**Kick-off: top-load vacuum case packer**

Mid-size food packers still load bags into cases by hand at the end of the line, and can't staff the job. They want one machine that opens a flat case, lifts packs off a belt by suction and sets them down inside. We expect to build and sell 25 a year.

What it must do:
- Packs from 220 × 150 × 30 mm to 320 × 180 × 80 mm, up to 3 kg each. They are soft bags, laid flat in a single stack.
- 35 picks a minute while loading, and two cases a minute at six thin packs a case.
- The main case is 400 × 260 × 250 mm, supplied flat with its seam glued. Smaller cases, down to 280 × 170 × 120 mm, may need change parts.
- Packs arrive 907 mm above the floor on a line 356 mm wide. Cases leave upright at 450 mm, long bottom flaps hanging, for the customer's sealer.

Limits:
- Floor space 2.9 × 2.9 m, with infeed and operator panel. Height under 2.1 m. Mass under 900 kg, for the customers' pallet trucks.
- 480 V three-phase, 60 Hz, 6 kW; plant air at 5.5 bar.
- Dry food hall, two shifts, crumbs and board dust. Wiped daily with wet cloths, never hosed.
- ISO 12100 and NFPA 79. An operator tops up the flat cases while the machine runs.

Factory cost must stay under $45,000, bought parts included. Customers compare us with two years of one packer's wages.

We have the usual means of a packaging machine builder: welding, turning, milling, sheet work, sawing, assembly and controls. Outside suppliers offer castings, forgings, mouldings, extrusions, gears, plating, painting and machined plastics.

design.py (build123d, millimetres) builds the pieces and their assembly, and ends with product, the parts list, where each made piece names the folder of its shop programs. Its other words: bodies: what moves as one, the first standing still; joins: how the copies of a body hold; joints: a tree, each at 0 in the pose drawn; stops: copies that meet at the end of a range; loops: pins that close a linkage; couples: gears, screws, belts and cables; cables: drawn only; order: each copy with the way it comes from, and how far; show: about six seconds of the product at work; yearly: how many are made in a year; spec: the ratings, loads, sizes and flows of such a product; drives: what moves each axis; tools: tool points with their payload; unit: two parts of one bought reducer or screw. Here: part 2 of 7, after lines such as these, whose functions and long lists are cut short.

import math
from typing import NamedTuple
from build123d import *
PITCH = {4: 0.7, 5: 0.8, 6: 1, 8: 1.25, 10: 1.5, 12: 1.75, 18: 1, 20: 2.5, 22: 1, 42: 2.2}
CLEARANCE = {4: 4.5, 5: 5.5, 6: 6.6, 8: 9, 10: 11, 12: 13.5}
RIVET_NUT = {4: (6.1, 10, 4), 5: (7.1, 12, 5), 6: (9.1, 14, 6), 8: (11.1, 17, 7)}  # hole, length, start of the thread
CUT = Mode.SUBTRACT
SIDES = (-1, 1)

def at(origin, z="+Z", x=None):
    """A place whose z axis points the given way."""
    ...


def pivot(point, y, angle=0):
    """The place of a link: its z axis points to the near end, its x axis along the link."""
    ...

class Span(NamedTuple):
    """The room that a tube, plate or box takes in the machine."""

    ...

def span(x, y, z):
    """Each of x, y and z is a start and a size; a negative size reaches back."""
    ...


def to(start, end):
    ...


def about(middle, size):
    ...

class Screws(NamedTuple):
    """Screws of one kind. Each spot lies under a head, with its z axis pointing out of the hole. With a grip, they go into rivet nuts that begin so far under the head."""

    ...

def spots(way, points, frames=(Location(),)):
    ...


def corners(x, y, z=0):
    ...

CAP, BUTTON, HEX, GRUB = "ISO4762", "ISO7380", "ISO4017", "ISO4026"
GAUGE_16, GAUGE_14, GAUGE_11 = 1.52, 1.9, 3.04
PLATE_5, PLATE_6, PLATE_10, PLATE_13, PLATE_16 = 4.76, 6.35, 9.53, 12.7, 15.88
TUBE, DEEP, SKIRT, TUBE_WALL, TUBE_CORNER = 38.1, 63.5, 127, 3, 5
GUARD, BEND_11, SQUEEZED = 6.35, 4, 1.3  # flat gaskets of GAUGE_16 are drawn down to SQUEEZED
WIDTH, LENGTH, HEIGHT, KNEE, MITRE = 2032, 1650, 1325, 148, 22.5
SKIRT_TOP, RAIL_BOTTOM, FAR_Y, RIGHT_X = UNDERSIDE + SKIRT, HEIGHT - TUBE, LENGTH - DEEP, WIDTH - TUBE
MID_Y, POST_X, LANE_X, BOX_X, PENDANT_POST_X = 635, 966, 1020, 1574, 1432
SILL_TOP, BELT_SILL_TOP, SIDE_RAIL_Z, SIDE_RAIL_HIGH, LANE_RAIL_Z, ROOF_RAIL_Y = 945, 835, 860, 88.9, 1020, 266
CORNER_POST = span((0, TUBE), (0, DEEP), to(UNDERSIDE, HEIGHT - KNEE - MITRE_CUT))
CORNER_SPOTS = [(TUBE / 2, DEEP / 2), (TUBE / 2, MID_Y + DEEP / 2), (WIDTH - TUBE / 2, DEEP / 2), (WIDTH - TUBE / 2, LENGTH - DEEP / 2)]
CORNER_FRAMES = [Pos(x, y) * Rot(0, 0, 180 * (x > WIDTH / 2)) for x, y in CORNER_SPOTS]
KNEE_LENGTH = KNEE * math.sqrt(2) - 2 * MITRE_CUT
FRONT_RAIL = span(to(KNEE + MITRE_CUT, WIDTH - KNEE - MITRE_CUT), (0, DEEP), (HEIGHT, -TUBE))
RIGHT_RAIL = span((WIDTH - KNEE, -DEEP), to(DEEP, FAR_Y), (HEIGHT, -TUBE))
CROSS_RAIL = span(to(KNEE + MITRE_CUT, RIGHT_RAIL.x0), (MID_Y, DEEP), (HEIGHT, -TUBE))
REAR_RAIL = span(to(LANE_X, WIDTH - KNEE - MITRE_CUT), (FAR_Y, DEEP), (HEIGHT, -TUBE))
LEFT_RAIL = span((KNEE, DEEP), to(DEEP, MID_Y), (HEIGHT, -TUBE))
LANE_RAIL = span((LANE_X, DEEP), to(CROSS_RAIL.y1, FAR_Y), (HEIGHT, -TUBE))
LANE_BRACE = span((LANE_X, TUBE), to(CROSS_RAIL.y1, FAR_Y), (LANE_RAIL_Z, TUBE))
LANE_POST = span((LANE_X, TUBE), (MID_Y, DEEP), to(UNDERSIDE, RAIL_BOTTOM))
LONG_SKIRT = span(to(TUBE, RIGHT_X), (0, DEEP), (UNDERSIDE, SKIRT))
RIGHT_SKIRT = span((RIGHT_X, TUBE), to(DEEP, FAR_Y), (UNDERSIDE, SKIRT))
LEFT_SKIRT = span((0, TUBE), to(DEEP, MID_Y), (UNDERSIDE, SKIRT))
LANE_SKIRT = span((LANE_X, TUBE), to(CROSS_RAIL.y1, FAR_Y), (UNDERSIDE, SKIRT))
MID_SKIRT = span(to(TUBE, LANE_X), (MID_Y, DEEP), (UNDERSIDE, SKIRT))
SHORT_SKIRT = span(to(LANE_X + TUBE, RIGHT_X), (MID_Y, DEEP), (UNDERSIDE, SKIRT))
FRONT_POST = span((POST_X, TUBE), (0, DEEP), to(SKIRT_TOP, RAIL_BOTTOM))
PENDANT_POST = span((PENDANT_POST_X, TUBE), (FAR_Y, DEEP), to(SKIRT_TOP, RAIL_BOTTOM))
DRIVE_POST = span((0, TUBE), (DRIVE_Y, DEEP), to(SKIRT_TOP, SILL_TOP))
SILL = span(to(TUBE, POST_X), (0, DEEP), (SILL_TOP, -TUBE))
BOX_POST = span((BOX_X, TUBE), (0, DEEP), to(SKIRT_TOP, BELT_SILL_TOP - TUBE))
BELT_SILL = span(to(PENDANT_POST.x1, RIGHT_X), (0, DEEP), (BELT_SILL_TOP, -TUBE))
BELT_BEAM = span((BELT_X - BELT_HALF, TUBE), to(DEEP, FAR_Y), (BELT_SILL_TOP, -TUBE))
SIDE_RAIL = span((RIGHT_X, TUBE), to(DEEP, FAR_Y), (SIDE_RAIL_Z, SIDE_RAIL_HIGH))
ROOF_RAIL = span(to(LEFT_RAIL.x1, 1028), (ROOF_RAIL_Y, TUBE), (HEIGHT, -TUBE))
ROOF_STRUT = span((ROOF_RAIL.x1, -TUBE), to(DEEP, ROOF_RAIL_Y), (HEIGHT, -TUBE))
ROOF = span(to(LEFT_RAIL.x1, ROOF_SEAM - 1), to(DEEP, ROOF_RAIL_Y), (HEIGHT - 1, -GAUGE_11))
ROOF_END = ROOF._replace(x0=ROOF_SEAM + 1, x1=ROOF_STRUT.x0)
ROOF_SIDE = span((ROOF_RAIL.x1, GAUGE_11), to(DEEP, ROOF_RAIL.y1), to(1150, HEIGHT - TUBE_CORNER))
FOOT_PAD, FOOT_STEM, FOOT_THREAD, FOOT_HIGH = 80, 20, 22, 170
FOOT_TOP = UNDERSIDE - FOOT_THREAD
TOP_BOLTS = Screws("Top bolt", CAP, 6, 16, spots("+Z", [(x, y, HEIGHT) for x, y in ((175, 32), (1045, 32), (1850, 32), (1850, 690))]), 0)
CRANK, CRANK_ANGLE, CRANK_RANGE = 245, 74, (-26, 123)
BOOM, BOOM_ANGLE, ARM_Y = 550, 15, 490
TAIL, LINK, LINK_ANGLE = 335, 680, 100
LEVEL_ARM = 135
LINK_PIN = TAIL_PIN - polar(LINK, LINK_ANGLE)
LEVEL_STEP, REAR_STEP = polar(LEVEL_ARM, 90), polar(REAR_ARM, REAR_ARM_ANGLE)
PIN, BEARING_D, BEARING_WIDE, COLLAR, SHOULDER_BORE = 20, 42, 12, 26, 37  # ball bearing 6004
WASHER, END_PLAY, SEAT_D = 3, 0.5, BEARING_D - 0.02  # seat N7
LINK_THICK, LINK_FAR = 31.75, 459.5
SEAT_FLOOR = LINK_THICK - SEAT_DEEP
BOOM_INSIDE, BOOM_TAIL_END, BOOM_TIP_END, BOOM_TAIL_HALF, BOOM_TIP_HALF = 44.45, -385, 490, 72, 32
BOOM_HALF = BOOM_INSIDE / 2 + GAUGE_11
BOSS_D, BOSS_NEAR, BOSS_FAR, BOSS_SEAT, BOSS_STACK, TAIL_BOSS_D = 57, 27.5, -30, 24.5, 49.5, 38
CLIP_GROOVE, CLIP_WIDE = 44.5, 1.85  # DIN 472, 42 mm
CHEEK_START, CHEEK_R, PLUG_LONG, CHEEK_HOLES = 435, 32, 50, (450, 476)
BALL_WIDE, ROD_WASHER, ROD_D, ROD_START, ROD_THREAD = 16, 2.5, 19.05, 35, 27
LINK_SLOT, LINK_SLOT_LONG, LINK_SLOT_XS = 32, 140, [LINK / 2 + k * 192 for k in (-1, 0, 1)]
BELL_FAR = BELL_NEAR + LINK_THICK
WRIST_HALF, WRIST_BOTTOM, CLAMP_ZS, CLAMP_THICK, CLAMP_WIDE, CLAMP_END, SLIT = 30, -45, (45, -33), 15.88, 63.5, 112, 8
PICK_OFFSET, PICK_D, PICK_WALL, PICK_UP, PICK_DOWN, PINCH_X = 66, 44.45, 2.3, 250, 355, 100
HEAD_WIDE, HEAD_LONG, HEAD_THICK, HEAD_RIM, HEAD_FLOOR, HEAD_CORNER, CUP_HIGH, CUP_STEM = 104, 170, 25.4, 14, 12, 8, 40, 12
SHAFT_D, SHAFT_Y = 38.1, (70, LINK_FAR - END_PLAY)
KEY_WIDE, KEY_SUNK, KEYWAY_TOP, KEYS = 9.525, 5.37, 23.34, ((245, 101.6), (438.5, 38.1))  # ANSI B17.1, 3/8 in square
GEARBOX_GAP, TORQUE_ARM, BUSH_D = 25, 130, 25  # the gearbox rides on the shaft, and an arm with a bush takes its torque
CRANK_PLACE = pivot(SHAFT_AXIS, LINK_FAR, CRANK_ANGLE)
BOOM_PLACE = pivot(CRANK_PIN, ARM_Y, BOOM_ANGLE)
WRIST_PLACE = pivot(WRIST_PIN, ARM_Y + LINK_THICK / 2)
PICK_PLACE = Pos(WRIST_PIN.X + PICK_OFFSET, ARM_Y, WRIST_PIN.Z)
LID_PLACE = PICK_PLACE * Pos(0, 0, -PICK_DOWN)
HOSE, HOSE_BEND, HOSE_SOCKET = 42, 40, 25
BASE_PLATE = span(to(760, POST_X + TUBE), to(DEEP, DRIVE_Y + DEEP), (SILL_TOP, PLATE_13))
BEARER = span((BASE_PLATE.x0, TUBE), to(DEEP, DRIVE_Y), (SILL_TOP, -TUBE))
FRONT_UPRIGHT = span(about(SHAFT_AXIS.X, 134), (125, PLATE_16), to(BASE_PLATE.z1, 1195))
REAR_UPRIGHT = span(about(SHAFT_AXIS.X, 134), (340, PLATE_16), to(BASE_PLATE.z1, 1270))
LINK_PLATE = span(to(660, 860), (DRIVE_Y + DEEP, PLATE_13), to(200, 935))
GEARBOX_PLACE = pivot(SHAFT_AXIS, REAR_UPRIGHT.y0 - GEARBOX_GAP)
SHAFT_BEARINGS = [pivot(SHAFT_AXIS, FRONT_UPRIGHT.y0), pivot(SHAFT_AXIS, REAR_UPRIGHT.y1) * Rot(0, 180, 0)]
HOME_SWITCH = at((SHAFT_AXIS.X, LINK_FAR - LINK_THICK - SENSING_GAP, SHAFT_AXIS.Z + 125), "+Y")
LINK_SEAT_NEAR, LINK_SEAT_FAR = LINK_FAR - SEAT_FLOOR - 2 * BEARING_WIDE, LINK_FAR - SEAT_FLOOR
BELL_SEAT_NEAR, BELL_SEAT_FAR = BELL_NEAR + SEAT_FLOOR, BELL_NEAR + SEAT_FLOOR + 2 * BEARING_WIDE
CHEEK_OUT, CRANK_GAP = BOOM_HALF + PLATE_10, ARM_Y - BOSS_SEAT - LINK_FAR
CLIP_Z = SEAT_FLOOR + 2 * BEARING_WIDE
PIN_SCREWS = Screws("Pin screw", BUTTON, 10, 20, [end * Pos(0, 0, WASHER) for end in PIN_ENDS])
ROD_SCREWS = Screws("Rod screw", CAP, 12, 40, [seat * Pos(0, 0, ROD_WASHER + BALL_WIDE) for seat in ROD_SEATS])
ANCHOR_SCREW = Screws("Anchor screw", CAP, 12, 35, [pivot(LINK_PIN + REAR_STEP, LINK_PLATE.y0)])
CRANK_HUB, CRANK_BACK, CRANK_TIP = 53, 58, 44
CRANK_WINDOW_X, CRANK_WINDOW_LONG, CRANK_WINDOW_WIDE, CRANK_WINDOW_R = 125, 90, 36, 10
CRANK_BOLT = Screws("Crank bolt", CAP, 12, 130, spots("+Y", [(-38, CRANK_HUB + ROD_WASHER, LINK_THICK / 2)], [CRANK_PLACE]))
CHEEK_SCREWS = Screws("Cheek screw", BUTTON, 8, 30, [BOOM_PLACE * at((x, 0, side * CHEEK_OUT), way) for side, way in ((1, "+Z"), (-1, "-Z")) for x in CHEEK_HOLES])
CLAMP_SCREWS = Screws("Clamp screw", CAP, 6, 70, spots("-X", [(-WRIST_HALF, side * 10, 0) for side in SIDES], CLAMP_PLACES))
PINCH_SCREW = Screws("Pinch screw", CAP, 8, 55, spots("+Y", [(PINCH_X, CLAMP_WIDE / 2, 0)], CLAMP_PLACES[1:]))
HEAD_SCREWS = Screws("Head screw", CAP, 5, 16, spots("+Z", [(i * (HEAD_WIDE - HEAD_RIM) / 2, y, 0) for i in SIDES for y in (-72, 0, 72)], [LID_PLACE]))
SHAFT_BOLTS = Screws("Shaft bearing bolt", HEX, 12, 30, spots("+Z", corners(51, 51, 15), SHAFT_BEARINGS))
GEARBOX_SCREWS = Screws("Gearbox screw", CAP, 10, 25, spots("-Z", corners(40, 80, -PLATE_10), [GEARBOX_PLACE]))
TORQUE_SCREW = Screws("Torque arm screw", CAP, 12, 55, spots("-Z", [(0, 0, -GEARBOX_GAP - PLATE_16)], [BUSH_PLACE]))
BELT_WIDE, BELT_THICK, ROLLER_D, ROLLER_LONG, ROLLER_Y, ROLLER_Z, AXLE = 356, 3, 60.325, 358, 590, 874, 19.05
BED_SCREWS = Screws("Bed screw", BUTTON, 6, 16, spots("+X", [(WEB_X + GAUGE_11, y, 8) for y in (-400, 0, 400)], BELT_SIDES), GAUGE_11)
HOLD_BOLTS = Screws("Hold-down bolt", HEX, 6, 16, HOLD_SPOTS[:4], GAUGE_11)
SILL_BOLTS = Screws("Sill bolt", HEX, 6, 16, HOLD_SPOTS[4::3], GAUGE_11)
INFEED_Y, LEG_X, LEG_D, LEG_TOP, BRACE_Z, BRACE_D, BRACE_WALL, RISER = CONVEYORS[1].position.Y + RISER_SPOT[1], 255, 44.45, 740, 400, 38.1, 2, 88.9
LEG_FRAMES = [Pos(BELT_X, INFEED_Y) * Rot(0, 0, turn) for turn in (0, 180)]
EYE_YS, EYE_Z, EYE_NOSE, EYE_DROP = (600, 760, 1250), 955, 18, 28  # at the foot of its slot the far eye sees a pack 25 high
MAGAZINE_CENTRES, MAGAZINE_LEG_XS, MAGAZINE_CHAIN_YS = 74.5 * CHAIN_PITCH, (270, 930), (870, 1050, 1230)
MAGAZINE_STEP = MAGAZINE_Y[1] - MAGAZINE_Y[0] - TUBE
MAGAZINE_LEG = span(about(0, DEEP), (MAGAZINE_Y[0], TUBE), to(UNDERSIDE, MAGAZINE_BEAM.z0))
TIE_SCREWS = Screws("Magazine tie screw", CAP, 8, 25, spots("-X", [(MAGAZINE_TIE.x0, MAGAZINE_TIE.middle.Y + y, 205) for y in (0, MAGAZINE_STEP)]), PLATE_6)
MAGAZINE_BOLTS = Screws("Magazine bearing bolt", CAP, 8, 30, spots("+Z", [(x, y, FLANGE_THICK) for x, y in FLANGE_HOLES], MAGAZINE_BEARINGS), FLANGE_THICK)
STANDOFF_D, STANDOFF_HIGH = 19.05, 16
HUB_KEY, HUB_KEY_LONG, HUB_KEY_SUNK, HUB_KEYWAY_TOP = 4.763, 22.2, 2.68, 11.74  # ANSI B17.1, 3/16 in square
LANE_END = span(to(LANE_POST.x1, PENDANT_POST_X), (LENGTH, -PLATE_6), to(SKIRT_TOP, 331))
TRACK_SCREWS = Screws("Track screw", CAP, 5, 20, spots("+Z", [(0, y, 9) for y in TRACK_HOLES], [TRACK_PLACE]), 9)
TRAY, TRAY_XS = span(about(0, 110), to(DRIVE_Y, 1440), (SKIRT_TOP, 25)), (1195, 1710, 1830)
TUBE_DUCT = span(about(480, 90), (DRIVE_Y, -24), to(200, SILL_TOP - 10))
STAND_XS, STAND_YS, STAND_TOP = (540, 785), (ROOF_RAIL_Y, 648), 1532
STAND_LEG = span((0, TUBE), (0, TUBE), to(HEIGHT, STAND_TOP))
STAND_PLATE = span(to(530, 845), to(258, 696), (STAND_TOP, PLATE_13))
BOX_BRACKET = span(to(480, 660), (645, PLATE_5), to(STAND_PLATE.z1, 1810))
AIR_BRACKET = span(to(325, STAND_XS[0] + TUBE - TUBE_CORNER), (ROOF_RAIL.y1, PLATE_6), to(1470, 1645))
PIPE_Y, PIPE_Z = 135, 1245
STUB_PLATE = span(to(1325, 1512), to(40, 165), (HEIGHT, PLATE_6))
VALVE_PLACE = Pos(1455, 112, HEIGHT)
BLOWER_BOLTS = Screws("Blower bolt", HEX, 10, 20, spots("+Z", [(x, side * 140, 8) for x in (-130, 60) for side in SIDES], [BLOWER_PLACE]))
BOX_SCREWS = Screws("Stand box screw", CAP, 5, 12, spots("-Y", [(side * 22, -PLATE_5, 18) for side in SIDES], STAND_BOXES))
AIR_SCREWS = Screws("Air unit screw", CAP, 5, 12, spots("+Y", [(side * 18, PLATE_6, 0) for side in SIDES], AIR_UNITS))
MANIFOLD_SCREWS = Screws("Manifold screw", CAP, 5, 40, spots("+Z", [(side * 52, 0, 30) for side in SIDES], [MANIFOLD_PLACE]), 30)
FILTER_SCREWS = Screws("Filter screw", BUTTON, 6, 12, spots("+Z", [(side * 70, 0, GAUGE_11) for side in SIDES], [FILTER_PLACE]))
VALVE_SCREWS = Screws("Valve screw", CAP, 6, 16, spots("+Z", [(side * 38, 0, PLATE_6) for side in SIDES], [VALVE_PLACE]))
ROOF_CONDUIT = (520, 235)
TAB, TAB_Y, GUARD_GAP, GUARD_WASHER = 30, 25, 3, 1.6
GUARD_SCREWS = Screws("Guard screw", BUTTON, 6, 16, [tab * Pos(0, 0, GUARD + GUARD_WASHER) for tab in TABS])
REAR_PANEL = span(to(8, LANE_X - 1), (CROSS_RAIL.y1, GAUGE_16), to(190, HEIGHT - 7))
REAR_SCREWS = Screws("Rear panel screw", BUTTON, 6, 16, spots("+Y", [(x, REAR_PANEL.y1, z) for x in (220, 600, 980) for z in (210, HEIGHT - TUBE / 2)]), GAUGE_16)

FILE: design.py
STOP_BOXES = [Pos(1537, 36, RAIL_BOTTOM), at((850, REAR_PANEL.y1, 1180), "-Y", "-Z")]  # the second is for the loader of the magazine
STOP_SCREWS = Screws("Stop box screw", CAP, 5, 16, spots("-Z", [(side * 44, 6, -4) for side in SIDES], STOP_BOXES), 4)
LAMP_TAB = span((0, -60), about(DEEP / 2, 48), (1135, GAUGE_11))
LAMP = at((LAMP_TAB.middle.X - 2, LAMP_TAB.middle.Y, LAMP_TAB.z0), "-Z")
LAMP_SCREWS, LAMP_HOLE = Screws("Lamp screw", CAP, 4, 10, spots("-Z", [(side * 14, 0, -GAUGE_11) for side in SIDES], [LAMP])), 13
LEFT_PANEL_Y, LEFT_PANEL_Z, LEFT_PANEL_TOP, HOSE_SLOT = (DEEP + 2, MID_Y - 2), 190, KNEE + 48, (85, 270)
LEFT_SCREWS = Screws("Left panel screw", BUTTON, 6, 16, [*spots("+Z", [(KNEE + DEEP / 2, y, HEIGHT + GAUGE_16) for y in (110, 590)]), *spots("-X", [(-GAUGE_16, y, 210) for y in (110, 590)])], GAUGE_16)

HINGE_LONG, KNUCKLE, LEAF, LEAF_THICK, LEAF_HOLES = 480, 3.5, 20, 1.5, 13.5
DOOR_Y, DOOR_WIDE, DOOR_SLOPE, DOOR_BEND, UPPER_DOOR_Z, DOOR_GAP = (445, 1205), 756, 35, 12, (935, 1297), 4
UPPER_DOORS = [Pos(RIGHT_RAIL.x1 + KNUCKLE, y, UPPER_DOOR_Z[1]) for y in DOOR_Y]
LOWER_DOOR = span((WIDTH, -GUARD), about(DOOR_Y[0], DOOR_WIDE), to(SKIRT_TOP + DOOR_GAP, SIDE_RAIL_Z - DOOR_GAP))
LOWER_FLIPS = [Pos(0, LENGTH / 2, LOWER_DOOR.middle.Z) * Rot(turn, 0, 0) * Pos(0, -LENGTH / 2, -LOWER_DOOR.middle.Z) for turn in (0, 180)]
REAR_DOOR = span(to(LANE_END.x0 + KNUCKLE, LANE_END.x1 - DOOR_GAP), (LENGTH, -GUARD), to(LANE_END.z1 + DOOR_GAP, RAIL_BOTTOM - DOOR_GAP))
DOOR_STOP = span((LOWER_DOOR.x0, -PLATE_6), about(LENGTH / 2, TUBE), to(SKIRT_TOP, SIDE_RAIL_Z))  # it backs the doors' free edges
DOOR_STOP_PLACES = [DOOR_STOP.place, Pos(PENDANT_POST_X - TUBE / 2, REAR_DOOR.y0 - PLATE_6 / 2, REAR_DOOR.middle.Z) * Rot(0, 0, 90)]
DOOR_DEEP, GASKET, SEAL_GAP = 22, 6.35, 4.6
CABINET_BAY = Span(TUBE, POST_X, SEAL_GAP - 1, 300, SKIRT_TOP, SILL.z0)
JUNCTION_BAY = Span(BOX_POST.x1, RIGHT_X, SEAL_GAP - 1, 200, SKIRT_TOP, BELT_SILL.z0)
CABINET_DOOR, JUNCTION_DOOR = (span(to(bay.x0 + 8, bay.x1 - 6), (-1, -DOOR_DEEP), to(bay.z0 + 10, bay.z1 - 14)) for bay in (CABINET_BAY, JUNCTION_BAY))
CABINET_LIP, JUNCTION_LIP = (span(to(door.x0, door.x1), to(door.y0 + 3, bay.y0), (door.z1 + 5, GAUGE_11)) for door, bay in ((CABINET_DOOR, CABINET_BAY), (JUNCTION_DOOR, JUNCTION_BAY)))
HINGES = [
    *[door * at((0, 0, 0), "+Y", "+Z") for door in UPPER_DOORS],
    *[flip * at((WIDTH + KNUCKLE, DEEP + 1.5, LOWER_DOOR.middle.Z), "+Z", "-Y") for flip in LOWER_FLIPS],
    at((LANE_END.x0 + 1.5, LENGTH + KNUCKLE, REAR_DOOR.middle.Z), "-Z", "-X"),
    *[at((door.x1 + KNUCKLE, -KNUCKLE, door.middle.Z), "-Z") for door in (CABINET_DOOR, JUNCTION_DOOR)],
]
LEAVES = [hinge * Rot(0, 0, -fold) for hinge, fold in zip(HINGES, (90 - DOOR_SLOPE,) * 2 + (0, 0, 0, 90, 90))]
HANDLE_HOLES, PULL_HOLES, LEFT_PULL = 66, 42, (122, 135)
HANDLES = [at((WIDTH + GUARD, y, 990), "+X") for y in DOOR_Y]
PULLS = [
    *[flip * at((WIDTH, LOWER_DOOR.y1 - 35, LOWER_DOOR.middle.Z), "+X", "+Z") for flip in LOWER_FLIPS],
    at((REAR_DOOR.x1 - 50, LENGTH, REAR_DOOR.middle.Z), "+Y", "+Z"),
    Pos(*LEFT_PULL, HEIGHT - KNEE + LEFT_PULL[0]) * Rot(0, -45, 0) * at((0, 0, GAUGE_16), "+Z", "+Y"),
]
SWITCH_YS = (700, 950)
DOOR_SWITCHES = [
    *[Pos(x - GUARD, y, z) for x, z in ((WIDTH, SIDE_RAIL.z1), (WIDTH - GUARD, SKIRT_TOP)) for y in SWITCH_YS],
    at((1210, REAR_DOOR.y0 - GUARD, RAIL_BOTTOM), "-Z", "+Y"),
]
HINGE_SCREWS = Screws("Hinge screw", BUTTON, 5, 16, spots("+Y", [(-LEAF_HOLES, LEAF_THICK - KNUCKLE, z) for z in (-200, 0, 200)], LEAVES[:5]))
LEAF_SCREWS = Screws("Leaf screw", BUTTON, 5, 12, spots("+Y", [(LEAF_HOLES, LEAF_THICK - KNUCKLE, z) for z in (-220, -100, 100, 220)], HINGES), LEAF_THICK)
HANDLE_SCREWS = Screws("Handle screw", BUTTON, 6, 16, [*spots("-Z", [(side * HANDLE_HOLES, 0, -GUARD) for side in SIDES], HANDLES), *spots("-Z", [(side * PULL_HOLES, 0, -GUARD) for side in SIDES], PULLS[:3])])
PULL_SCREWS = Screws("Pull screw", BUTTON, 6, 10, spots("-Z", [(side * PULL_HOLES, 0, -GAUGE_16) for side in SIDES], PULLS[3:]))
SWITCH_SCREWS = Screws("Door switch screw", CAP, 4, 35, spots("+Z", [(-10, side * 25, 25) for side in SIDES], DOOR_SWITCHES), 25)

# ---------------------------------------------------------------- sizes: controls

BEZEL_RIM, SEAL_RIM, BODY_GAP, GROMMET_HOLE, FAN_HOLE = 30, 14, 4, 44, 124
LATCH_IN, TONGUE, TONGUE_Z, TONGUE_THICK = 52, 30, CABINET_DOOR.y0 - CABINET_BAY.y0 - GAUGE_14, 4
LATCHES = [at((150, CABINET_DOOR.y0, CABINET_BAY.z1 - LATCH_IN), "-Y", "-Z"), at((JUNCTION_BAY.x0 + LATCH_IN, JUNCTION_DOOR.y0, JUNCTION_DOOR.middle.Z), "-Y")]
TONGUE_SCREWS = Screws("Tongue screw", HEX, 6, 10, spots("-Z", [(0, 0, TONGUE_Z - TONGUE_THICK)], LATCHES))
BACK_PLATE, JUNCTION_PLATE = (span(to(bay.x0 + 36, bay.x1 - 36), (bay.y1 - GAUGE_14 - STANDOFF_HIGH, -GAUGE_11), to(bay.z0 + 36, bay.z1 - 36)) for bay in (CABINET_BAY, JUNCTION_BAY))
PLATE_SCREWS = Screws("Back plate screw", CAP, 6, 12, [at((x, p.y0, z), "-Y") for p in (BACK_PLATE, JUNCTION_PLATE) for x in (p.x0 + 15, p.x1 - 15) for z in (p.z0 + 15, p.z1 - 15)])
ROW_ZS, DUCT_ZS, RAIL_LONG = (780, 545, 330), (670, 420), 280
DIN_RAILS = [
    *[at((x, BACK_PLATE.y0, ROW_ZS[row]), "-Y") for x, row in ((260, 0), (550, 0), (430, 1), (720, 2), (430, 2))],
    *[at((JUNCTION_PLATE.middle.X, JUNCTION_PLATE.y0, z), "-Y") for z in (520, 650)],
]
DUCTS = [at((BACK_PLATE.middle.X, BACK_PLATE.y0, z), "-Y") for z in DUCT_ZS]


def on_rail(rail, *xs):
    return [at((x, DIN_RAILS[rail].position.Y, DIN_RAILS[rail].position.Z), "-Y") for x in xs]


DISCONNECT, FUSES, CONTACTORS = on_rail(0, 349)[0], on_rail(0, 160, 222, 284), on_rail(1, 440, 490)
STARTER, SAFETY_RELAY, POWER_SUPPLY = on_rail(1, 540, 590, 650)
INVERTERS, TERMINALS = on_rail(2, 325, 395, 465, 535), [*on_rail(3, 720), *on_rail(5, JUNCTION_PLATE.middle.X)]
SIGNAL_STRIPS, BRANCH_FUSES = [*on_rail(4, 403), *on_rail(6, JUNCTION_PLATE.middle.X)], on_rail(4, 540)[0]
SIGNAL_SIZE, BRANCH_SIZE = (210, 70, 62), (48, 70, 60)
PLC, AMPLIFIER, TRANSFORMER = (at((x, BACK_PLATE.y0, z), "-Y") for x, z in ((800, ROW_ZS[0]), (700, ROW_ZS[1]), (175, ROW_ZS[1])))
DISCONNECT_SIZE, FUSE_SIZE, CONTACTOR_SIZE, STARTER_SIZE, RELAY_SIZE, SUPPLY_SIZE = (70, 100, 90), (54, 82, 70), (45, 80, 95), (45, 120, 100), (45, 100, 115), (50, 125, 120)
INVERTER_SIZE, TERMINAL_SIZE, PLC_SIZE, AMPLIFIER_SIZE, TRANSFORMER_SIZE = (66, 145, 135), (220, 55, 48), (150, 110, 85), (120, 190, 190), (120, 120, 115)
DISCONNECT_HANDLE = at((DISCONNECT.position.X, CABINET_DOOR.y0, ROW_ZS[0]), "-Y")
POCKET = span(to(358, 533), (CABINET_DOOR.y0 + GAUGE_14, GAUGE_11), to(385, 750))
RAIL_SCREWS = Screws("Rail screw", BUTTON, 5, 12, spots("+Z", [(side * 125, 0, 1) for side in SIDES], DIN_RAILS), 1)
DUCT_SCREWS = Screws("Duct screw", BUTTON, 5, 12, spots("+Z", [(side * 350, 0, 2) for side in SIDES], DUCTS), 2)
DEVICE_SCREWS = Screws("Device screw", CAP, 5, 16, [*spots("+Z", [(side * 85, 0, 4) for side in SIDES], [PLC]), *spots("+Z", [(side * 72, 0, 4) for side in SIDES], [AMPLIFIER, TRANSFORMER])], 4)
WALL, LUG = BODY_GAP + GAUGE_14, 2
EARTH_BOSSES = [
    at((CABINET_BAY.x0 + WALL, 120, 800), "+X"),
    *[at((bay.x1 - WALL, 90, bay.z1 - 100), "-X") for bay in (CABINET_BAY, JUNCTION_BAY)],
    *[at((door.x1 - 80, door.y0 + GAUGE_14, door.z1 - 86), "+Y") for door in (CABINET_DOOR, JUNCTION_DOOR)],
]
EARTH_STUDS = Screws("Earth stud", CAP, 6, 12, [boss * Pos(0, 0, STANDOFF_HIGH + LUG) for boss in EARTH_BOSSES])
FAN, AIR_OUTLET = at((480, 150, CABINET_BAY.z0 + BODY_GAP), "-Z"), at((CABINET_BAY.x0 + BODY_GAP, 215, 818), "-X")
DISCONNECT_SCREWS = Screws("Disconnect screw", CAP, 4, 10, spots("-Z", [(side * 24, 0, -GAUGE_14) for side in SIDES], [DISCONNECT_HANDLE]))
POCKET_SCREWS = Screws("Holder screw", BUTTON, 6, 12, spots("-Y", [(x, CABINET_DOOR.y0, z) for x in (378, 513) for z in (405, 730)]))
SUPPLY_HOLE, TRUNK_Y, TRUNK_ZS, TOP_HOLE_XS, TOP_HOLE_Y = (120, 715), 120, (330, 420), (540, 620, 460), 200
OUTLET_XS, OUTLET_Y = (1700, 1780, 1860), 110
GROMMETS = [
    at((CABINET_BAY.x0 + BODY_GAP, *SUPPLY_HOLE), "-X"),
    *[at((CABINET_BAY.x1 - BODY_GAP, TRUNK_Y, z), "+X") for z in TRUNK_ZS],
    *[at((x, TOP_HOLE_Y, CABINET_BAY.z1 - BODY_GAP), "+Z") for x in TOP_HOLE_XS],
    *[at((JUNCTION_BAY.x0 + BODY_GAP, TRUNK_Y, z), "-X") for z in TRUNK_ZS],
    *[at((x, OUTLET_Y, JUNCTION_BAY.z0 + BODY_GAP), "-Z") for x in OUTLET_XS],
]

SUPPLY_BUSH, ROOF_BUSH, HOSE_BUSH = (24, at((-GAUGE_16, *SUPPLY_HOLE), "-X")), (GROMMET_HOLE, Pos(*ROOF_CONDUIT, ROOF.z1)), (HOSE + 10, at((ROOF_SIDE.x1, PIPE_Y, PIPE_Z), "+X"))

MAST, MAST_D, MAST_WALL, MAST_Z, ARM_Z, SWING_ARM, SWING_ANGLE, ELBOW = (1408, 1545), 47.625, TUBE_WALL, 850, 1598, 860, 24, 55
MAST_BORE = MAST_D + 0.1
SWING_PLACE = Pos(*MAST, ARM_Z) * Rot(0, 0, SWING_ANGLE)
DROP = (SWING_PLACE * Pos(SWING_ARM, 0)).position
MAST_BLOCKS = [Pos(*MAST, z) for z in (1260, 880)]
MAST_BLOCK = Span(-48, PENDANT_POST.x1 - MAST[0], -38, FAR_Y - MAST[1], 0, 25.4)
MAST_WASHER = span(about(43, 30), (MAST_BLOCK.y0, -GAUGE_11), to(0, MAST_BLOCK.z1))  # it spreads the screws' load on the acetal
MAST_SCREWS = Screws("Mast screw", CAP, 6, 100, spots("-Y", [(x, MAST_WASHER.y0, MAST_BLOCK.z1 / 2) for x in (35, 51)], MAST_BLOCKS), MAST_BLOCK.y1 - MAST_WASHER.y0)
MAST_PINCH = Screws("Mast pinch screw", CAP, 8, 100, spots("-Y", [(-36, MAST_BLOCK.y0 - GUARD_WASHER, MAST_BLOCK.z1 / 2)], MAST_BLOCKS))  # set for 30 N m, more than a hand on a button gives
PENDANT_RANGE, MAST_STOP_R, MAST_STOP_PLACE = (-25, 120), 70, Pos(*MAST, 925)
COLLAR_D, COLLAR_HIGH, COLLAR_SCREW_X = 76, 18, -31
COLLARS = [PICK_PLACE * Pos(0, 0, PICK_UP - COLLAR_HIGH - 3) * Rot(0, 0, 180), *[MAST_BLOCKS[0] * Pos(0, 0, z) * Rot(0, 0, 180) for z in (MAST_BLOCK.z1, -COLLAR_HIGH - 0.2)]]
COLLAR_SCREWS = Screws("Collar screw", CAP, 6, 20, spots("+Y", [(COLLAR_SCREW_X, 9, COLLAR_HIGH / 2)], COLLARS))
ELBOWS = [SWING_PLACE, SWING_PLACE * Pos(SWING_ARM, 0) * Rot(0, 0, 180)]
PENDANT_TOP, PENDANT_HIGH, PENDANT_WIDE, PENDANT_DEEP, COUPLING_HIGH = 1367, 245, 300, 132, 90
PENDANT_PLACE = Pos(DROP.X, DROP.Y, PENDANT_TOP) * Rot(0, 0, 90)
PENDANT_BAY = span(about(0, PENDANT_WIDE + 2 * BODY_GAP), about(0, PENDANT_DEEP), (BODY_GAP, -PENDANT_HIGH - 2 * BODY_GAP))
PENDANT_FACE = PENDANT_PLACE * at((0, PENDANT_BAY.y0 - SQUEEZED - GAUGE_11, -PENDANT_HIGH / 2), "-Y")
TOUCH_PANEL, BUTTON_HOLE = PENDANT_FACE * Pos(0, 28), 22.3  # IEC 60947-5-1, 22 mm
BUTTONS = [PENDANT_FACE * Pos(x, -74) for x in (-95, -50, -5, 40, 90)]
FACE_SCREWS = Screws("Pendant face screw", BUTTON, 4, 16, spots("+Z", corners(PENDANT_WIDE / 2 - 13, PENDANT_HIGH / 2 - 13), [PENDANT_FACE]), GAUGE_11 + SQUEEZED)
TOUCH_SCREWS = Screws("Touch panel screw", CAP, 4, 8, spots("-Z", corners(102, 55, -GAUGE_11), [TOUCH_PANEL]))
ARM_GRUBS = Screws("Arm screw", GRUB, 8, 8, [*spots("+Y", [(0, MAST_D / 2 + 8, -ELBOW - 25), (ELBOW + 25, MAST_D / 2 + 8, 0)], ELBOWS), PENDANT_PLACE * at((0, MAST_D / 2 + 8, COUPLING_HIGH - 22), "+Y")])
COUPLING_SCREWS = Screws("Coupling screw", CAP, 6, 12, spots("-Z", [(side * 31, 0, -GAUGE_14) for side in SIDES], [PENDANT_PLACE]))
PENDANT_GROMMET = PENDANT_PLACE * at((0, 0, -GAUGE_14), "-Z")
RIVETED = (TOP_BOLTS, HOLD_BOLTS, SILL_BOLTS, BED_SCREWS, MAGAZINE_BOLTS, TIE_SCREWS, TRACK_SCREWS, MANIFOLD_SCREWS, STOP_SCREWS, REAR_SCREWS, LEFT_SCREWS, LEAF_SCREWS, SWITCH_SCREWS, RAIL_SCREWS, DUCT_SCREWS, DEVICE_SCREWS, MAST_SCREWS, FACE_SCREWS)

FOOT_SPOTS = [*CORNER_SPOTS, *[(LANE_POST.middle.X, y + DEEP / 2) for y in (MID_Y, FAR_Y)]]
FOOT_PLATES = [*[Pos(x, y, FOOT_TOP) for x, y in FOOT_SPOTS], *[Pos(x, MAGAZINE_LEG.middle.Y + y, FOOT_TOP) * Rot(0, 0, 90) for x in MAGAZINE_LEG_XS for y in (0, MAGAZINE_STEP)]]
FOOT_PLUGS = [frame * Pos(LEG_X, 0, FOOT_TOP) for frame in LEG_FRAMES]

# ---------------------------------------------------------------- features

ON_FLOOR = (Align.CENTER, Align.CENTER, Align.MIN)


def block(x, y, z, mode=Mode.ADD, r=0, along=Axis.Z):
    """A box from three (start, size) pairs, with the edges along one axis rounded."""
    room = span(x, y, z)
    solid = Solid.make_box(*room.size, Plane((room.x0, room.y0, room.z0)))
    add(solid.fillet(r, solid.edges().filter_by(along)) if r else solid, mode=mode)


def boss(d, length, start=(0, 0, 0), way="+Z", mode=Mode.ADD):
    with Locations(at(start, way)):
        Cylinder(d / 2, length, align=ON_FLOOR, mode=mode)


def bore(d, length, start=(0, 0, 0), way="+Z"):
    boss(d, length, start, way, CUT)


def hole(d, spot, depth=20):
    """A hole through thin work, square to the spot and centred on it."""
    with Locations(spot):
        Cylinder(d / 2, depth, mode=CUT)


def slot(wide, travel, spot, depth=40):
    with BuildSketch(Plane(spot)) as outline:
        SlotCenterToCenter(travel, wide)
    extrude(outline.sketch, depth / 2, both=True, mode=CUT)


def hexagon(flats, z, high, mode=Mode.ADD):
    with BuildSketch(Plane.XY.offset(z)) as outline:
        RegularPolygon(flats / 2, 6, major_radius=False)
    extrude(outline.sketch, high, mode=mode)


def revolved(*profile, place=Location(), mode=Mode.ADD):
    """Turns a profile of (radius, z) points about the z axis of the place."""
    with BuildSketch(Plane.XZ) as half:
        Polygon(*profile, align=None)
    add(Solid.revolve(half.sketch.face(), 360, Axis.Z).moved(place), mode=mode)


def prism(points, thick, z=0, r=0, mode=Mode.ADD):
    with BuildSketch(Plane.XY.offset(z)) as outline:
        Polygon(*points, align=None)
        if r:
            fillet(outline.vertices(), r)
    extrude(outline.sketch, thick, dir=(0, 0, 1), mode=mode)


def lever_outline(*eyes):
    """The outline round circles (x, y, radius), given counter-clockwise, joined by their tangents."""
    touch = []
    for (x0, y0, r0), (x1, y1, r1) in zip(eyes, eyes[1:] + eyes[:1]):
        turn = math.atan2(y1 - y0, x1 - x0) - math.acos((r0 - r1) / math.hypot(x1 - x0, y1 - y0))
        touch += [(x + r * math.cos(turn), y + r * math.sin(turn)) for x, y, r in ((x0, y0, r0), (x1, y1, r1))]
    with BuildSketch() as outline:
        with BuildLine():
            for k in range(0, len(touch), 2):
                edge = Line(touch[k], touch[k + 1])
                TangentArc(touch[k + 1], touch[(k + 2) % len(touch)], tangent=edge % 1)
        make_face()
    return outline.sketch


def folded(points, thick, wide, r=None, plane=Plane.XZ):
    """Sheet bent along a line of points, lying to the left of that line, and as wide to both sides of the plane."""
    r, points = r or (thick if thick < 3 else BEND_11), [Vector(*p) for p in points]
    ways = [(b - a).normalized() for a, b in zip(points, points[1:])]
    lefts = [Vector(-w.Y, w.X) for w in ways]
    shifts = [lefts[0], *[(a + b) / (1 + a.dot(b)) for a, b in zip(lefts, lefts[1:])], lefts[-1]]
    others = [p + s * thick for p, s in zip(points, shifts)]
    with BuildSketch() as section:
        Polygon(*[(p.X, p.Y) for p in points + others[::-1]], align=None)
        for k in range(1, len(points) - 1):
            inner, outer = (others[k], points[k]) if ways[k - 1].cross(ways[k]).Z > 0 else (points[k], others[k])
            fillet(section.vertices().sort_by_distance(inner)[0], r)
            fillet(section.vertices().sort_by_distance(outer)[0], r + thick)
    extrude(plane * section.sketch, wide / 2, both=True)


def near(piece, place, screws):
    """The spots of these screws that reach the piece at the place, in its own coordinates."""
    box = piece.part.bounding_box()
    for spot in screws.spots:
        own = place.inverse() * spot
        ends = [own.position, (own * Pos(0, 0, -screws.length)).position]
        if all(min(a, b) < high - 0.01 and max(a, b) > low + 0.01 for a, b, low, high in zip(*ends, box.min, box.max)):
            yield own


def cleared(piece, place, *sets):
    """Clearance holes for the screws."""
    for screws in sets:
        with Locations(*[own * Pos(0, 0, -screws.length) for own in near(piece, place, screws)]):
            Cylinder(CLEARANCE[screws.d] / 2, screws.length, align=ON_FLOOR, mode=CUT)


def tapped(piece, place, *sets):
    """Threads two pitches past the screws' tips, in holes drilled two pitches deeper; or the holes for their rivet nuts."""
    for screws in sets:
        pitch = PITCH[screws.d]
        for own in list(near(piece, place, screws)):
            if screws.grip is not None:
                hole(RIVET_NUT[screws.d][0], own * Pos(0, 0, -screws.grip), 12)
                continue
            depth = screws.length + 2 * pitch
            revolved((0, 0), (screws.d / 2, 0), (screws.d / 2, -depth), ((screws.d - pitch) / 2, -depth), ((screws.d - pitch) / 2, -depth - 2 * pitch), (0, -depth - 2 * pitch), place=own, mode=CUT)


def hollow_section(wide, high, length, start=0, end=0):
    """Rectangular tube along z, with its ends mitred by start and end."""
    with BuildSketch() as section:
        RectangleRounded(wide, high, TUBE_CORNER)
        RectangleRounded(wide - 2 * TUBE_WALL, high - 2 * TUBE_WALL, TUBE_CORNER - TUBE_WALL, mode=CUT)
    extrude(section.sketch, length / 2 + wide, both=True)
    split(bisect_by=Plane(Pos(0, 0, -length / 2) * Rot(0, -start, 0)), keep=Keep.TOP)
    split(bisect_by=Plane(Pos(0, 0, length / 2) * Rot(0, -end, 0)), keep=Keep.BOTTOM)


def member(room, *taps, start=0, end=0, holes=()):
    """A frame tube that fills the room, tapped for the screws."""
    x, y, z = room.size
    with BuildPart() as tube:
        hollow_section(*((z, y, x), (x, z, y), (x, y, z))[room.size.index(max(room.size))], start, end)
        tapped(tube, room.lengthwise, *taps)
        for d, spot in holes:
            hole(d, room.lengthwise.inverse() * spot)
    return tube.part


def plate(room, tap=(), clear=(), holes=(), r=0):
    """A flat plate that fills the room, with its corners rounded and its holes."""
    with BuildPart() as flat:
        block(*[about(0, size) for size in room.size], r=r, along=(Axis.X, Axis.Y, Axis.Z)[room.size.index(min(room.size))])
        tapped(flat, room.place, *tap)
        cleared(flat, room.place, *clear)
        for d, spot in holes:
            hole(d, room.place.inverse() * spot, 40)
    return flat.part


def round_bar(d, length, wall=0):
    with BuildPart() as bar:
        boss(d, length)
        if wall:
            bore(d - 2 * wall, length)
    return bar.part


def shafting(d, start, end):
    """Bright shafting with a lead-in at each end."""
    with BuildPart() as shaft:
        boss(d, end - start, (0, 0, start))
        chamfer(shaft.edges().filter_by(GeomType.CIRCLE), 1)
    return shaft.part


def keyed(blank, zs):
    """A 3/4 in shaft with a keyseat on its +y side at each z."""
    with BuildPart() as shaft:
        add(blank)
        for z in zs:
            slot(HUB_KEY, HUB_KEY_LONG - HUB_KEY, at((0, AXLE / 2, z), "+Y", "+Z"), 2 * HUB_KEY_SUNK)
    return shaft.part


def sleeve(outside, inside, length):
    with BuildPart() as ring:
        boss(outside, length)
        chamfer(ring.edges().filter_by(GeomType.CIRCLE), 0.3)
        bore(inside, length)
    return ring.part


def bearing_seat(x=0):
    """A seat for two 6004 bearings, with a shoulder and a circlip groove for the outer rings, and a lead-in."""
    top, r = LINK_THICK, SEAT_D / 2
    revolved((0, 0), (SHOULDER_BORE / 2, 0), (SHOULDER_BORE / 2, SEAT_FLOOR), (r, SEAT_FLOOR), (r, top - 0.5), (r + 0.5, top), (0, top), place=Pos(x, 0), mode=CUT)
    bore(CLIP_GROOVE, CLIP_WIDE, (x, 0, CLIP_Z))


def loop(inner, thick, centres, z, wide):
    """An endless band round two wheels at x = 0 and x = centres."""
    with BuildSketch(Plane.XY.offset(z)) as band:
        with Locations((centres / 2, 0)):
            SlotCenterToCenter(centres, 2 * (inner + thick))
            SlotCenterToCenter(centres, 2 * inner, mode=CUT)
    extrude(band.sketch, wide)


# ---------------------------------------------------------------- frame


def make_corner_post():
    return member(CORNER_POST, end=-MITRE)


def door_post(frame):
    with BuildPart() as post:
        add(make_corner_post())
        tapped(post, frame * Pos(0, 0, CORNER_POST.middle.Z), LEAF_SCREWS)
    return post.part


def make_near_door_post():
    return door_post(CORNER_FRAMES[2])


def make_far_door_post():
    return door_post(CORNER_FRAMES[3])


def make_knee():
    return member(span((0, TUBE), (0, DEEP), (0, KNEE_LENGTH)), start=MITRE, end=-MITRE)


def make_front_rail():
    return member(FRONT_RAIL, TOP_BOLTS, STOP_SCREWS, start=-MITRE, end=MITRE)


def make_cross_rail():
    return member(CROSS_RAIL, REAR_SCREWS, start=-MITRE)


def make_rear_rail():
    return member(REAR_RAIL, SWITCH_SCREWS, end=MITRE)


def make_right_rail():
    return member(RIGHT_RAIL, TOP_BOLTS, LEAF_SCREWS)


def make_left_rail():
    return member(LEFT_RAIL, LEFT_SCREWS)


def make_lane_rail():
    return member(LANE_RAIL)


def make_lane_brace():
    return member(LANE_BRACE)


def make_lane_post():
    return member(LANE_POST)


def make_rear_door_post():
    return member(LANE_POST._replace(y0=FAR_Y, y1=LENGTH), LEAF_SCREWS)


def make_long_skirt():
    return member(LONG_SKIRT)


def make_right_skirt():
    return member(RIGHT_SKIRT, SWITCH_SCREWS)


def make_left_skirt():
    return member(LEFT_SKIRT, LEFT_SCREWS)


def make_lane_skirt():
    return member(LANE_SKIRT, TIE_SCREWS)


def make_mid_skirt():
    return member(MID_SKIRT, REAR_SCREWS)


def make_short_skirt():
    return member(SHORT_SKIRT)


def make_front_post():
    return member(FRONT_POST, LEAF_SCREWS)


def make_pendant_post():
    return member(PENDANT_POST, MAST_SCREWS)


def make_drive_post():
    return member(DRIVE_POST)


def make_sill():
    return member(SILL)


def make_box_post():
    return member(BOX_POST)


def make_front_belt_sill():
    return member(BELT_SILL)


def make_rear_belt_sill():
    return member(BELT_SILL._replace(y0=FAR_Y, y1=LENGTH), SILL_BOLTS)


def make_belt_beam():
    return member(BELT_BEAM, HOLD_BOLTS)


def make_side_rail():
    return member(SIDE_RAIL, SWITCH_SCREWS)


def make_roof_rail():
    return member(ROOF_RAIL)


def make_roof_strut():
    return member(ROOF_STRUT)


def make_bearer():
    return member(BEARER)


def make_stand_leg():
    return member(STAND_LEG)


def make_tube_cap():
    with BuildPart() as cap:
        block(about(0, DEEP - 2), about(0, TUBE - 2), (0, GAUGE_11), r=TUBE_CORNER - 1)
    return cap.part


def make_foot_plate():
    with BuildPart() as foot:
        block(about(0, TUBE), about(0, DEEP), (0, FOOT_THREAD))
        bore(FOOT_STEM, FOOT_THREAD)
    return foot.part


def make_guard_tab():
    with BuildPart() as tab:
        block(about(0, TAB), about(0, TAB), (0, -PLATE_6))
        hole(GUARD_SCREWS.d, Pos())
    return tab.part


def make_roof():
    return plate(ROOF, tap=[MANIFOLD_SCREWS], clear=[FILTER_SCREWS], holes=[ROOF_BUSH])


def make_roof_end():
    return plate(ROOF_END)


def make_roof_side():
    return plate(ROOF_SIDE, holes=[HOSE_BUSH], r=3)


def make_stand_plate():
    return plate(STAND_PLATE, tap=[BLOWER_BOLTS], r=6)


def make_box_bracket():
    return plate(BOX_BRACKET, clear=[BOX_SCREWS])


def make_air_bracket():
    half, _, high = (size / 2 for size in AIR_BRACKET.size)
    step_x, step_z = STAND_PLATE.x0 - 25 - AIR_BRACKET.middle.X, STAND_TOP - 12 - AIR_BRACKET.middle.Z
    with BuildPart() as bracket:
        block(*[about(0, size) for size in AIR_BRACKET.size], r=5, along=Axis.Y)
        block((step_x, 2 * half), about(0, 10), (step_z, 2 * high), CUT, 8, Axis.Y)
        cleared(bracket, AIR_BRACKET.place, AIR_SCREWS)
    return bracket.part


def make_stub_plate():
    return plate(STUB_PLATE, clear=[VALVE_SCREWS], holes=[(HOSE + 4, VALVE_PLACE)], r=8)


def make_lamp_tab():
    return plate(LAMP_TAB, clear=[LAMP_SCREWS], holes=[(LAMP_HOLE, LAMP)], r=3)


def channel(wide, high, length):
    with BuildPart() as trough:
        folded([(-wide / 2, high), (-wide / 2, 0), (wide / 2, 0), (wide / 2, high)], GAUGE_16, length, 2)
    return trough.part


def make_cable_tray():
    wide, length, high = TRAY.size
    return channel(wide, high, length)


def make_tube_duct():
    return channel(*TUBE_DUCT.size)


# ---------------------------------------------------------------- arm


def make_base_plate():
    return plate(BASE_PLATE, r=3)


def make_front_upright():
    return plate(FRONT_UPRIGHT, tap=[SHAFT_BOLTS], holes=[(56, SHAFT_BEARINGS[0])])


def make_rear_upright():
    return plate(REAR_UPRIGHT, tap=[SHAFT_BOLTS], clear=[TORQUE_SCREW], holes=[(56, SHAFT_BEARINGS[1]), (EYE_NOSE, pivot(HOME_SWITCH.position, REAR_UPRIGHT.middle.Y))])


def make_link_plate():
    return plate(LINK_PLATE, clear=[ANCHOR_SCREW], holes=[(PIN, pivot(LINK_PIN, LINK_PLATE.y0))], r=6)


def make_torque_arm():
    eyes = [(x, y, 14) for x, y, _ in corners(40, 80)]
    with BuildPart() as arm:
        extrude(lever_outline(eyes[3], eyes[1], eyes[0], (0, -TORQUE_ARM, 24), eyes[2]), -PLATE_10)
        hole(60, Pos())
        hole(BUSH_D, Pos(0, -TORQUE_ARM))
        cleared(arm, GEARBOX_PLACE, GEARBOX_SCREWS)
    return arm.part

def make_crank_shaft():
    with BuildPart() as shaft:
        add(shafting(SHAFT_D, LINK_FAR - SHAFT_Y[1], LINK_FAR - SHAFT_Y[0]))
        for y, length in KEYS:
            slot(KEY_WIDE, length - KEY_WIDE, at((SHAFT_D / 2, 0, LINK_FAR - y), "+X", "+Z"), 2 * KEY_SUNK)
    return shaft.part


def crank_outline():
    return lever_outline((CRANK, 0, CRANK_TIP), (0, CRANK_HUB - 8, 8), (8 - CRANK_BACK, CRANK_HUB - 8, 8), (8 - CRANK_BACK, 8 - CRANK_HUB, 8), (0, 8 - CRANK_HUB, 8))


def make_crank():
    with BuildPart() as crank:
        extrude(crank_outline(), LINK_THICK)
        bore(SHAFT_D, LINK_THICK)
        block((0, KEYWAY_TOP), about(0, KEY_WIDE), (0, LINK_THICK), CUT)
        block((0, -CRANK_BACK), about(0, SLIT), (0, LINK_THICK), CUT)
        bore(PIN, LINK_THICK, (CRANK, 0, 0))
        block(about(CRANK_WINDOW_X, CRANK_WINDOW_LONG), about(0, CRANK_WINDOW_WIDE), (0, LINK_THICK), CUT, CRANK_WINDOW_R)
        cleared(crank, CRANK_PLACE, CRANK_BOLT)
    return crank.part


def make_control_link():
    with BuildPart() as link:
        extrude(lever_outline((0, 0, 32), (LINK, 0, 32)), LINK_THICK)
        for x in (0, LINK):
            bearing_seat(x)
        for x in LINK_SLOT_XS:
            slot(LINK_SLOT, LINK_SLOT_LONG, Pos(x, 0, LINK_THICK / 2))
    return link.part


def make_bell_crank():
    with BuildPart() as bell:
        extrude(lever_outline((0, 0, 32), (-REAR_STEP.X, REAR_STEP.Z, 17), (0, LEVEL_ARM, 17)), LINK_THICK)
        bearing_seat()
        for x, y in ((-REAR_STEP.X, REAR_STEP.Z), (0, LEVEL_ARM)):
            bore(ROD_SCREWS.d, LINK_THICK, (x, y, 0))
    return bell.part


def make_wrist():
    top = CLAMP_ZS[0] + 14
    with BuildPart() as wrist:
        extrude(lever_outline(*[(x, y, 3) for x, y in ((3 - WRIST_HALF, top), (3 - WRIST_HALF, WRIST_BOTTOM + 3), (WRIST_HALF - 3, WRIST_BOTTOM + 3), (WRIST_HALF - 3, top))], (0, LEVEL_ARM, 19)), LINK_THICK)
        bearing_seat()
        bore(ROD_SCREWS.d, LINK_THICK, (0, LEVEL_ARM, 0))
        cleared(wrist, WRIST_PLACE, CLAMP_SCREWS)
    return wrist.part


def clamp_outline():
    with BuildSketch() as outline:
        with Locations(((WRIST_HALF + CLAMP_END) / 2, 0)):
            RectangleRounded(CLAMP_END - WRIST_HALF, CLAMP_WIDE, 4)
    return outline.sketch


def make_tube_clamp():
    with BuildPart() as clamp:
        extrude(clamp_outline(), CLAMP_THICK / 2, both=True)
        hole(PICK_D, Pos(PICK_OFFSET, 0))
        block(to(PICK_OFFSET, CLAMP_END), about(0, SLIT), about(0, CLAMP_THICK), CUT)
        for side in SIDES:
            hole(CLAMP_SCREWS.d, at((WRIST_HALF, side * 10, 0), "+X"), 40)
        bore(CLEARANCE[PINCH_SCREW.d], CLAMP_WIDE / 2, (PINCH_X, 0, 0), "+Y")
        bore(PINCH_SCREW.d, CLAMP_WIDE / 2, (PINCH_X, 0, 0), "-Y")
    return clamp.part


def boom_outline(inset):
    lean = inset * math.hypot(1, (BOOM_TAIL_HALF - BOOM_TIP_HALF) / (BOOM_TIP_END - BOOM_TAIL_END))
    tail, tip = BOOM_TAIL_HALF - lean, BOOM_TIP_HALF - lean
    return (BOOM_TAIL_END, -tail), (BOOM_TIP_END, -tip), (BOOM_TIP_END, tip), (BOOM_TAIL_END, tail)


def make_boom_half():
    """A tapered channel; two are welded along their lips to a box."""
    with BuildPart() as half:
        prism(boom_outline(0), BOOM_HALF)
        fillet(half.faces().sort_by(Axis.Z)[-1].edges().sort_by(SortBy.LENGTH)[-2:], BEND_11 + GAUGE_11)
        with BuildPart(mode=CUT) as room:
            prism(boom_outline(GAUGE_11), BOOM_HALF - GAUGE_11)
            fillet(room.faces().sort_by(Axis.Z)[-1].edges().sort_by(SortBy.LENGTH)[-2:], BEND_11)
        bore(BOSS_D + 0.3, BOOM_HALF)
        bore(TAIL_BOSS_D + 0.3, BOOM_HALF, (-TAIL, 0, 0))
        cleared(half, BOOM_PLACE, CHEEK_SCREWS)
    return half.part


def make_boom_cap():
    with BuildPart() as cap:
        block((0, -GAUGE_11), about(0, 2 * BOOM_TAIL_HALF), about(0, 2 * BOOM_HALF), r=BEND_11 + GAUGE_11, along=Axis.X)
    return cap.part


def make_boom_boss():
    r, seat, clip = BOSS_D / 2, SEAT_D / 2, BOSS_SEAT - BOSS_STACK
    with BuildPart() as hub:
        revolved((SHOULDER_BORE / 2, BOSS_NEAR), (r - 0.5, BOSS_NEAR), (r, BOSS_NEAR - 0.5), (r, BOSS_FAR + 0.5), (r - 0.5, BOSS_FAR), (seat + 0.5, BOSS_FAR), (seat, BOSS_FAR + 0.5), (seat, BOSS_SEAT), (SHOULDER_BORE / 2, BOSS_SEAT))
        bore(CLIP_GROOVE, CLIP_WIDE, (0, 0, clip), "-Z")
    return hub.part


def make_tail_boss():
    near_nose, far_nose, r = ARM_Y - LINK_SEAT_FAR, ARM_Y - BELL_SEAT_NEAR, TAIL_BOSS_D / 2
    with BuildPart() as hub:
        revolved((0, far_nose), (COLLAR / 2, far_nose), (COLLAR / 2, -BOSS_NEAR), (r, -BOSS_NEAR), (r, BOSS_NEAR), (COLLAR / 2, BOSS_NEAR), (COLLAR / 2, near_nose), (0, near_nose))
        bore(PIN, near_nose - far_nose, (0, 0, far_nose))
        chamfer(hub.edges().filter_by(GeomType.CIRCLE).sort_by(SortBy.RADIUS)[:2], 0.5)
    return hub.part


def make_boom_plug():
    with BuildPart() as plug:
        block((BOOM_TIP_END - 2, -PLUG_LONG), about(0, BOOM_INSIDE), about(0, BOOM_INSIDE))
        for x in CHEEK_HOLES:
            hole(CHEEK_SCREWS.d, Pos(x, 0), BOOM_INSIDE)
    return plug.part


def make_cheek():
    with BuildPart() as cheek:
        extrude(lever_outline((BOOM, 0, CHEEK_R), (CHEEK_START + 4, CHEEK_R - 6, 4), (CHEEK_START + 4, 6 - CHEEK_R, 4)).moved(Pos(0, 0, BOOM_HALF)), PLATE_10)
        bore(PIN, CHEEK_OUT, (BOOM, 0, 0))
        cleared(cheek, BOOM_PLACE, CHEEK_SCREWS)
    return cheek.part


def pin(start, end):
    """A pivot pin, tapped at both ends; its ends stand short, so that the cap washers clamp the stack."""
    start, end, pitch = start + END_PLAY, end - END_PLAY, PITCH[PIN_SCREWS.d]
    with BuildPart() as stud:
        add(shafting(PIN, start, end))
        for z, way in ((start, "+Z"), (end, "-Z")):
            bore(PIN_SCREWS.d, PIN_SCREWS.length, (0, 0, z), way)
            bore(PIN_SCREWS.d - pitch, PIN_SCREWS.length + 2 * pitch, (0, 0, z), way)
    return stud.part


def make_crank_pin():
    return pin(-CRANK_GAP - BOSS_STACK, LINK_THICK)


def make_link_pin():
    return pin(LINK_PLATE.y1 - LINK_SEAT_FAR, PLATE_13)


def make_tail_pin():
    return pin(ARM_Y - BELL_SEAT_FAR, ARM_Y - LINK_SEAT_NEAR)


def make_wrist_pin():
    return pin(-CHEEK_OUT, CHEEK_OUT)


def make_cap_washer():
    return sleeve(COLLAR, 10.5, WASHER)


def make_inner_spacer():
    return sleeve(COLLAR, PIN + 0.1, BOSS_STACK - 2 * BEARING_WIDE)


def make_outer_spacer():
    return sleeve(BEARING_D - 0.1, SHOULDER_BORE, BOSS_STACK - 2 * BEARING_WIDE)


def make_crank_spacer():
    return sleeve(COLLAR, PIN + 0.1, CRANK_GAP)


def make_link_spacer():
    return sleeve(COLLAR, PIN + 0.1, LINK_SEAT_NEAR - LINK_PLATE.y1)


def make_wrist_spacer():
    return sleeve(COLLAR, PIN + 0.1, BOOM_HALF - BEARING_WIDE)


def tapped_bar(blank):
    pitch = PITCH[ROD_SCREWS.d]
    with BuildPart() as bar:
        add(blank)
        for z, way in ((0, "+Z"), (blank.bounding_box().max.Z, "-Z")):
            bore(ROD_SCREWS.d, ROD_THREAD, (0, 0, z), way)
            bore(ROD_SCREWS.d - pitch, ROD_THREAD + 2 * pitch, (0, 0, z), way)
    return bar.part


def make_rod_anchor():
    return tapped_bar(shafting(31.75, 0, BELL_FAR - LINK_PLATE.y1))


def make_front_rod():
    return tapped_bar(round_bar(ROD_D, TAIL + BOOM - 2 * ROD_START))


def make_rear_rod():
    return tapped_bar(round_bar(ROD_D, LINK - 2 * ROD_START))


def make_pick_tube():
    return round_bar(PICK_D, PICK_UP + PICK_DOWN, PICK_WALL)


def head_sheet(thick, inset):
    with BuildPart() as sheet:
        block(about(0, HEAD_WIDE), about(0, HEAD_LONG), (0, -thick), r=HEAD_CORNER)
        if inset:
            block(about(0, HEAD_WIDE - 2 * inset), about(0, HEAD_LONG - 2 * inset), (0, -thick), CUT, HEAD_CORNER)
        else:
            bore(PICK_D - 2 * PICK_WALL, thick, way="-Z")
        cleared(sheet, LID_PLACE, HEAD_SCREWS)
    return sheet.part


def make_head_lid():
    return head_sheet(PLATE_6, 0)


def make_head_gasket():
    return head_sheet(GAUGE_16, HEAD_RIM)
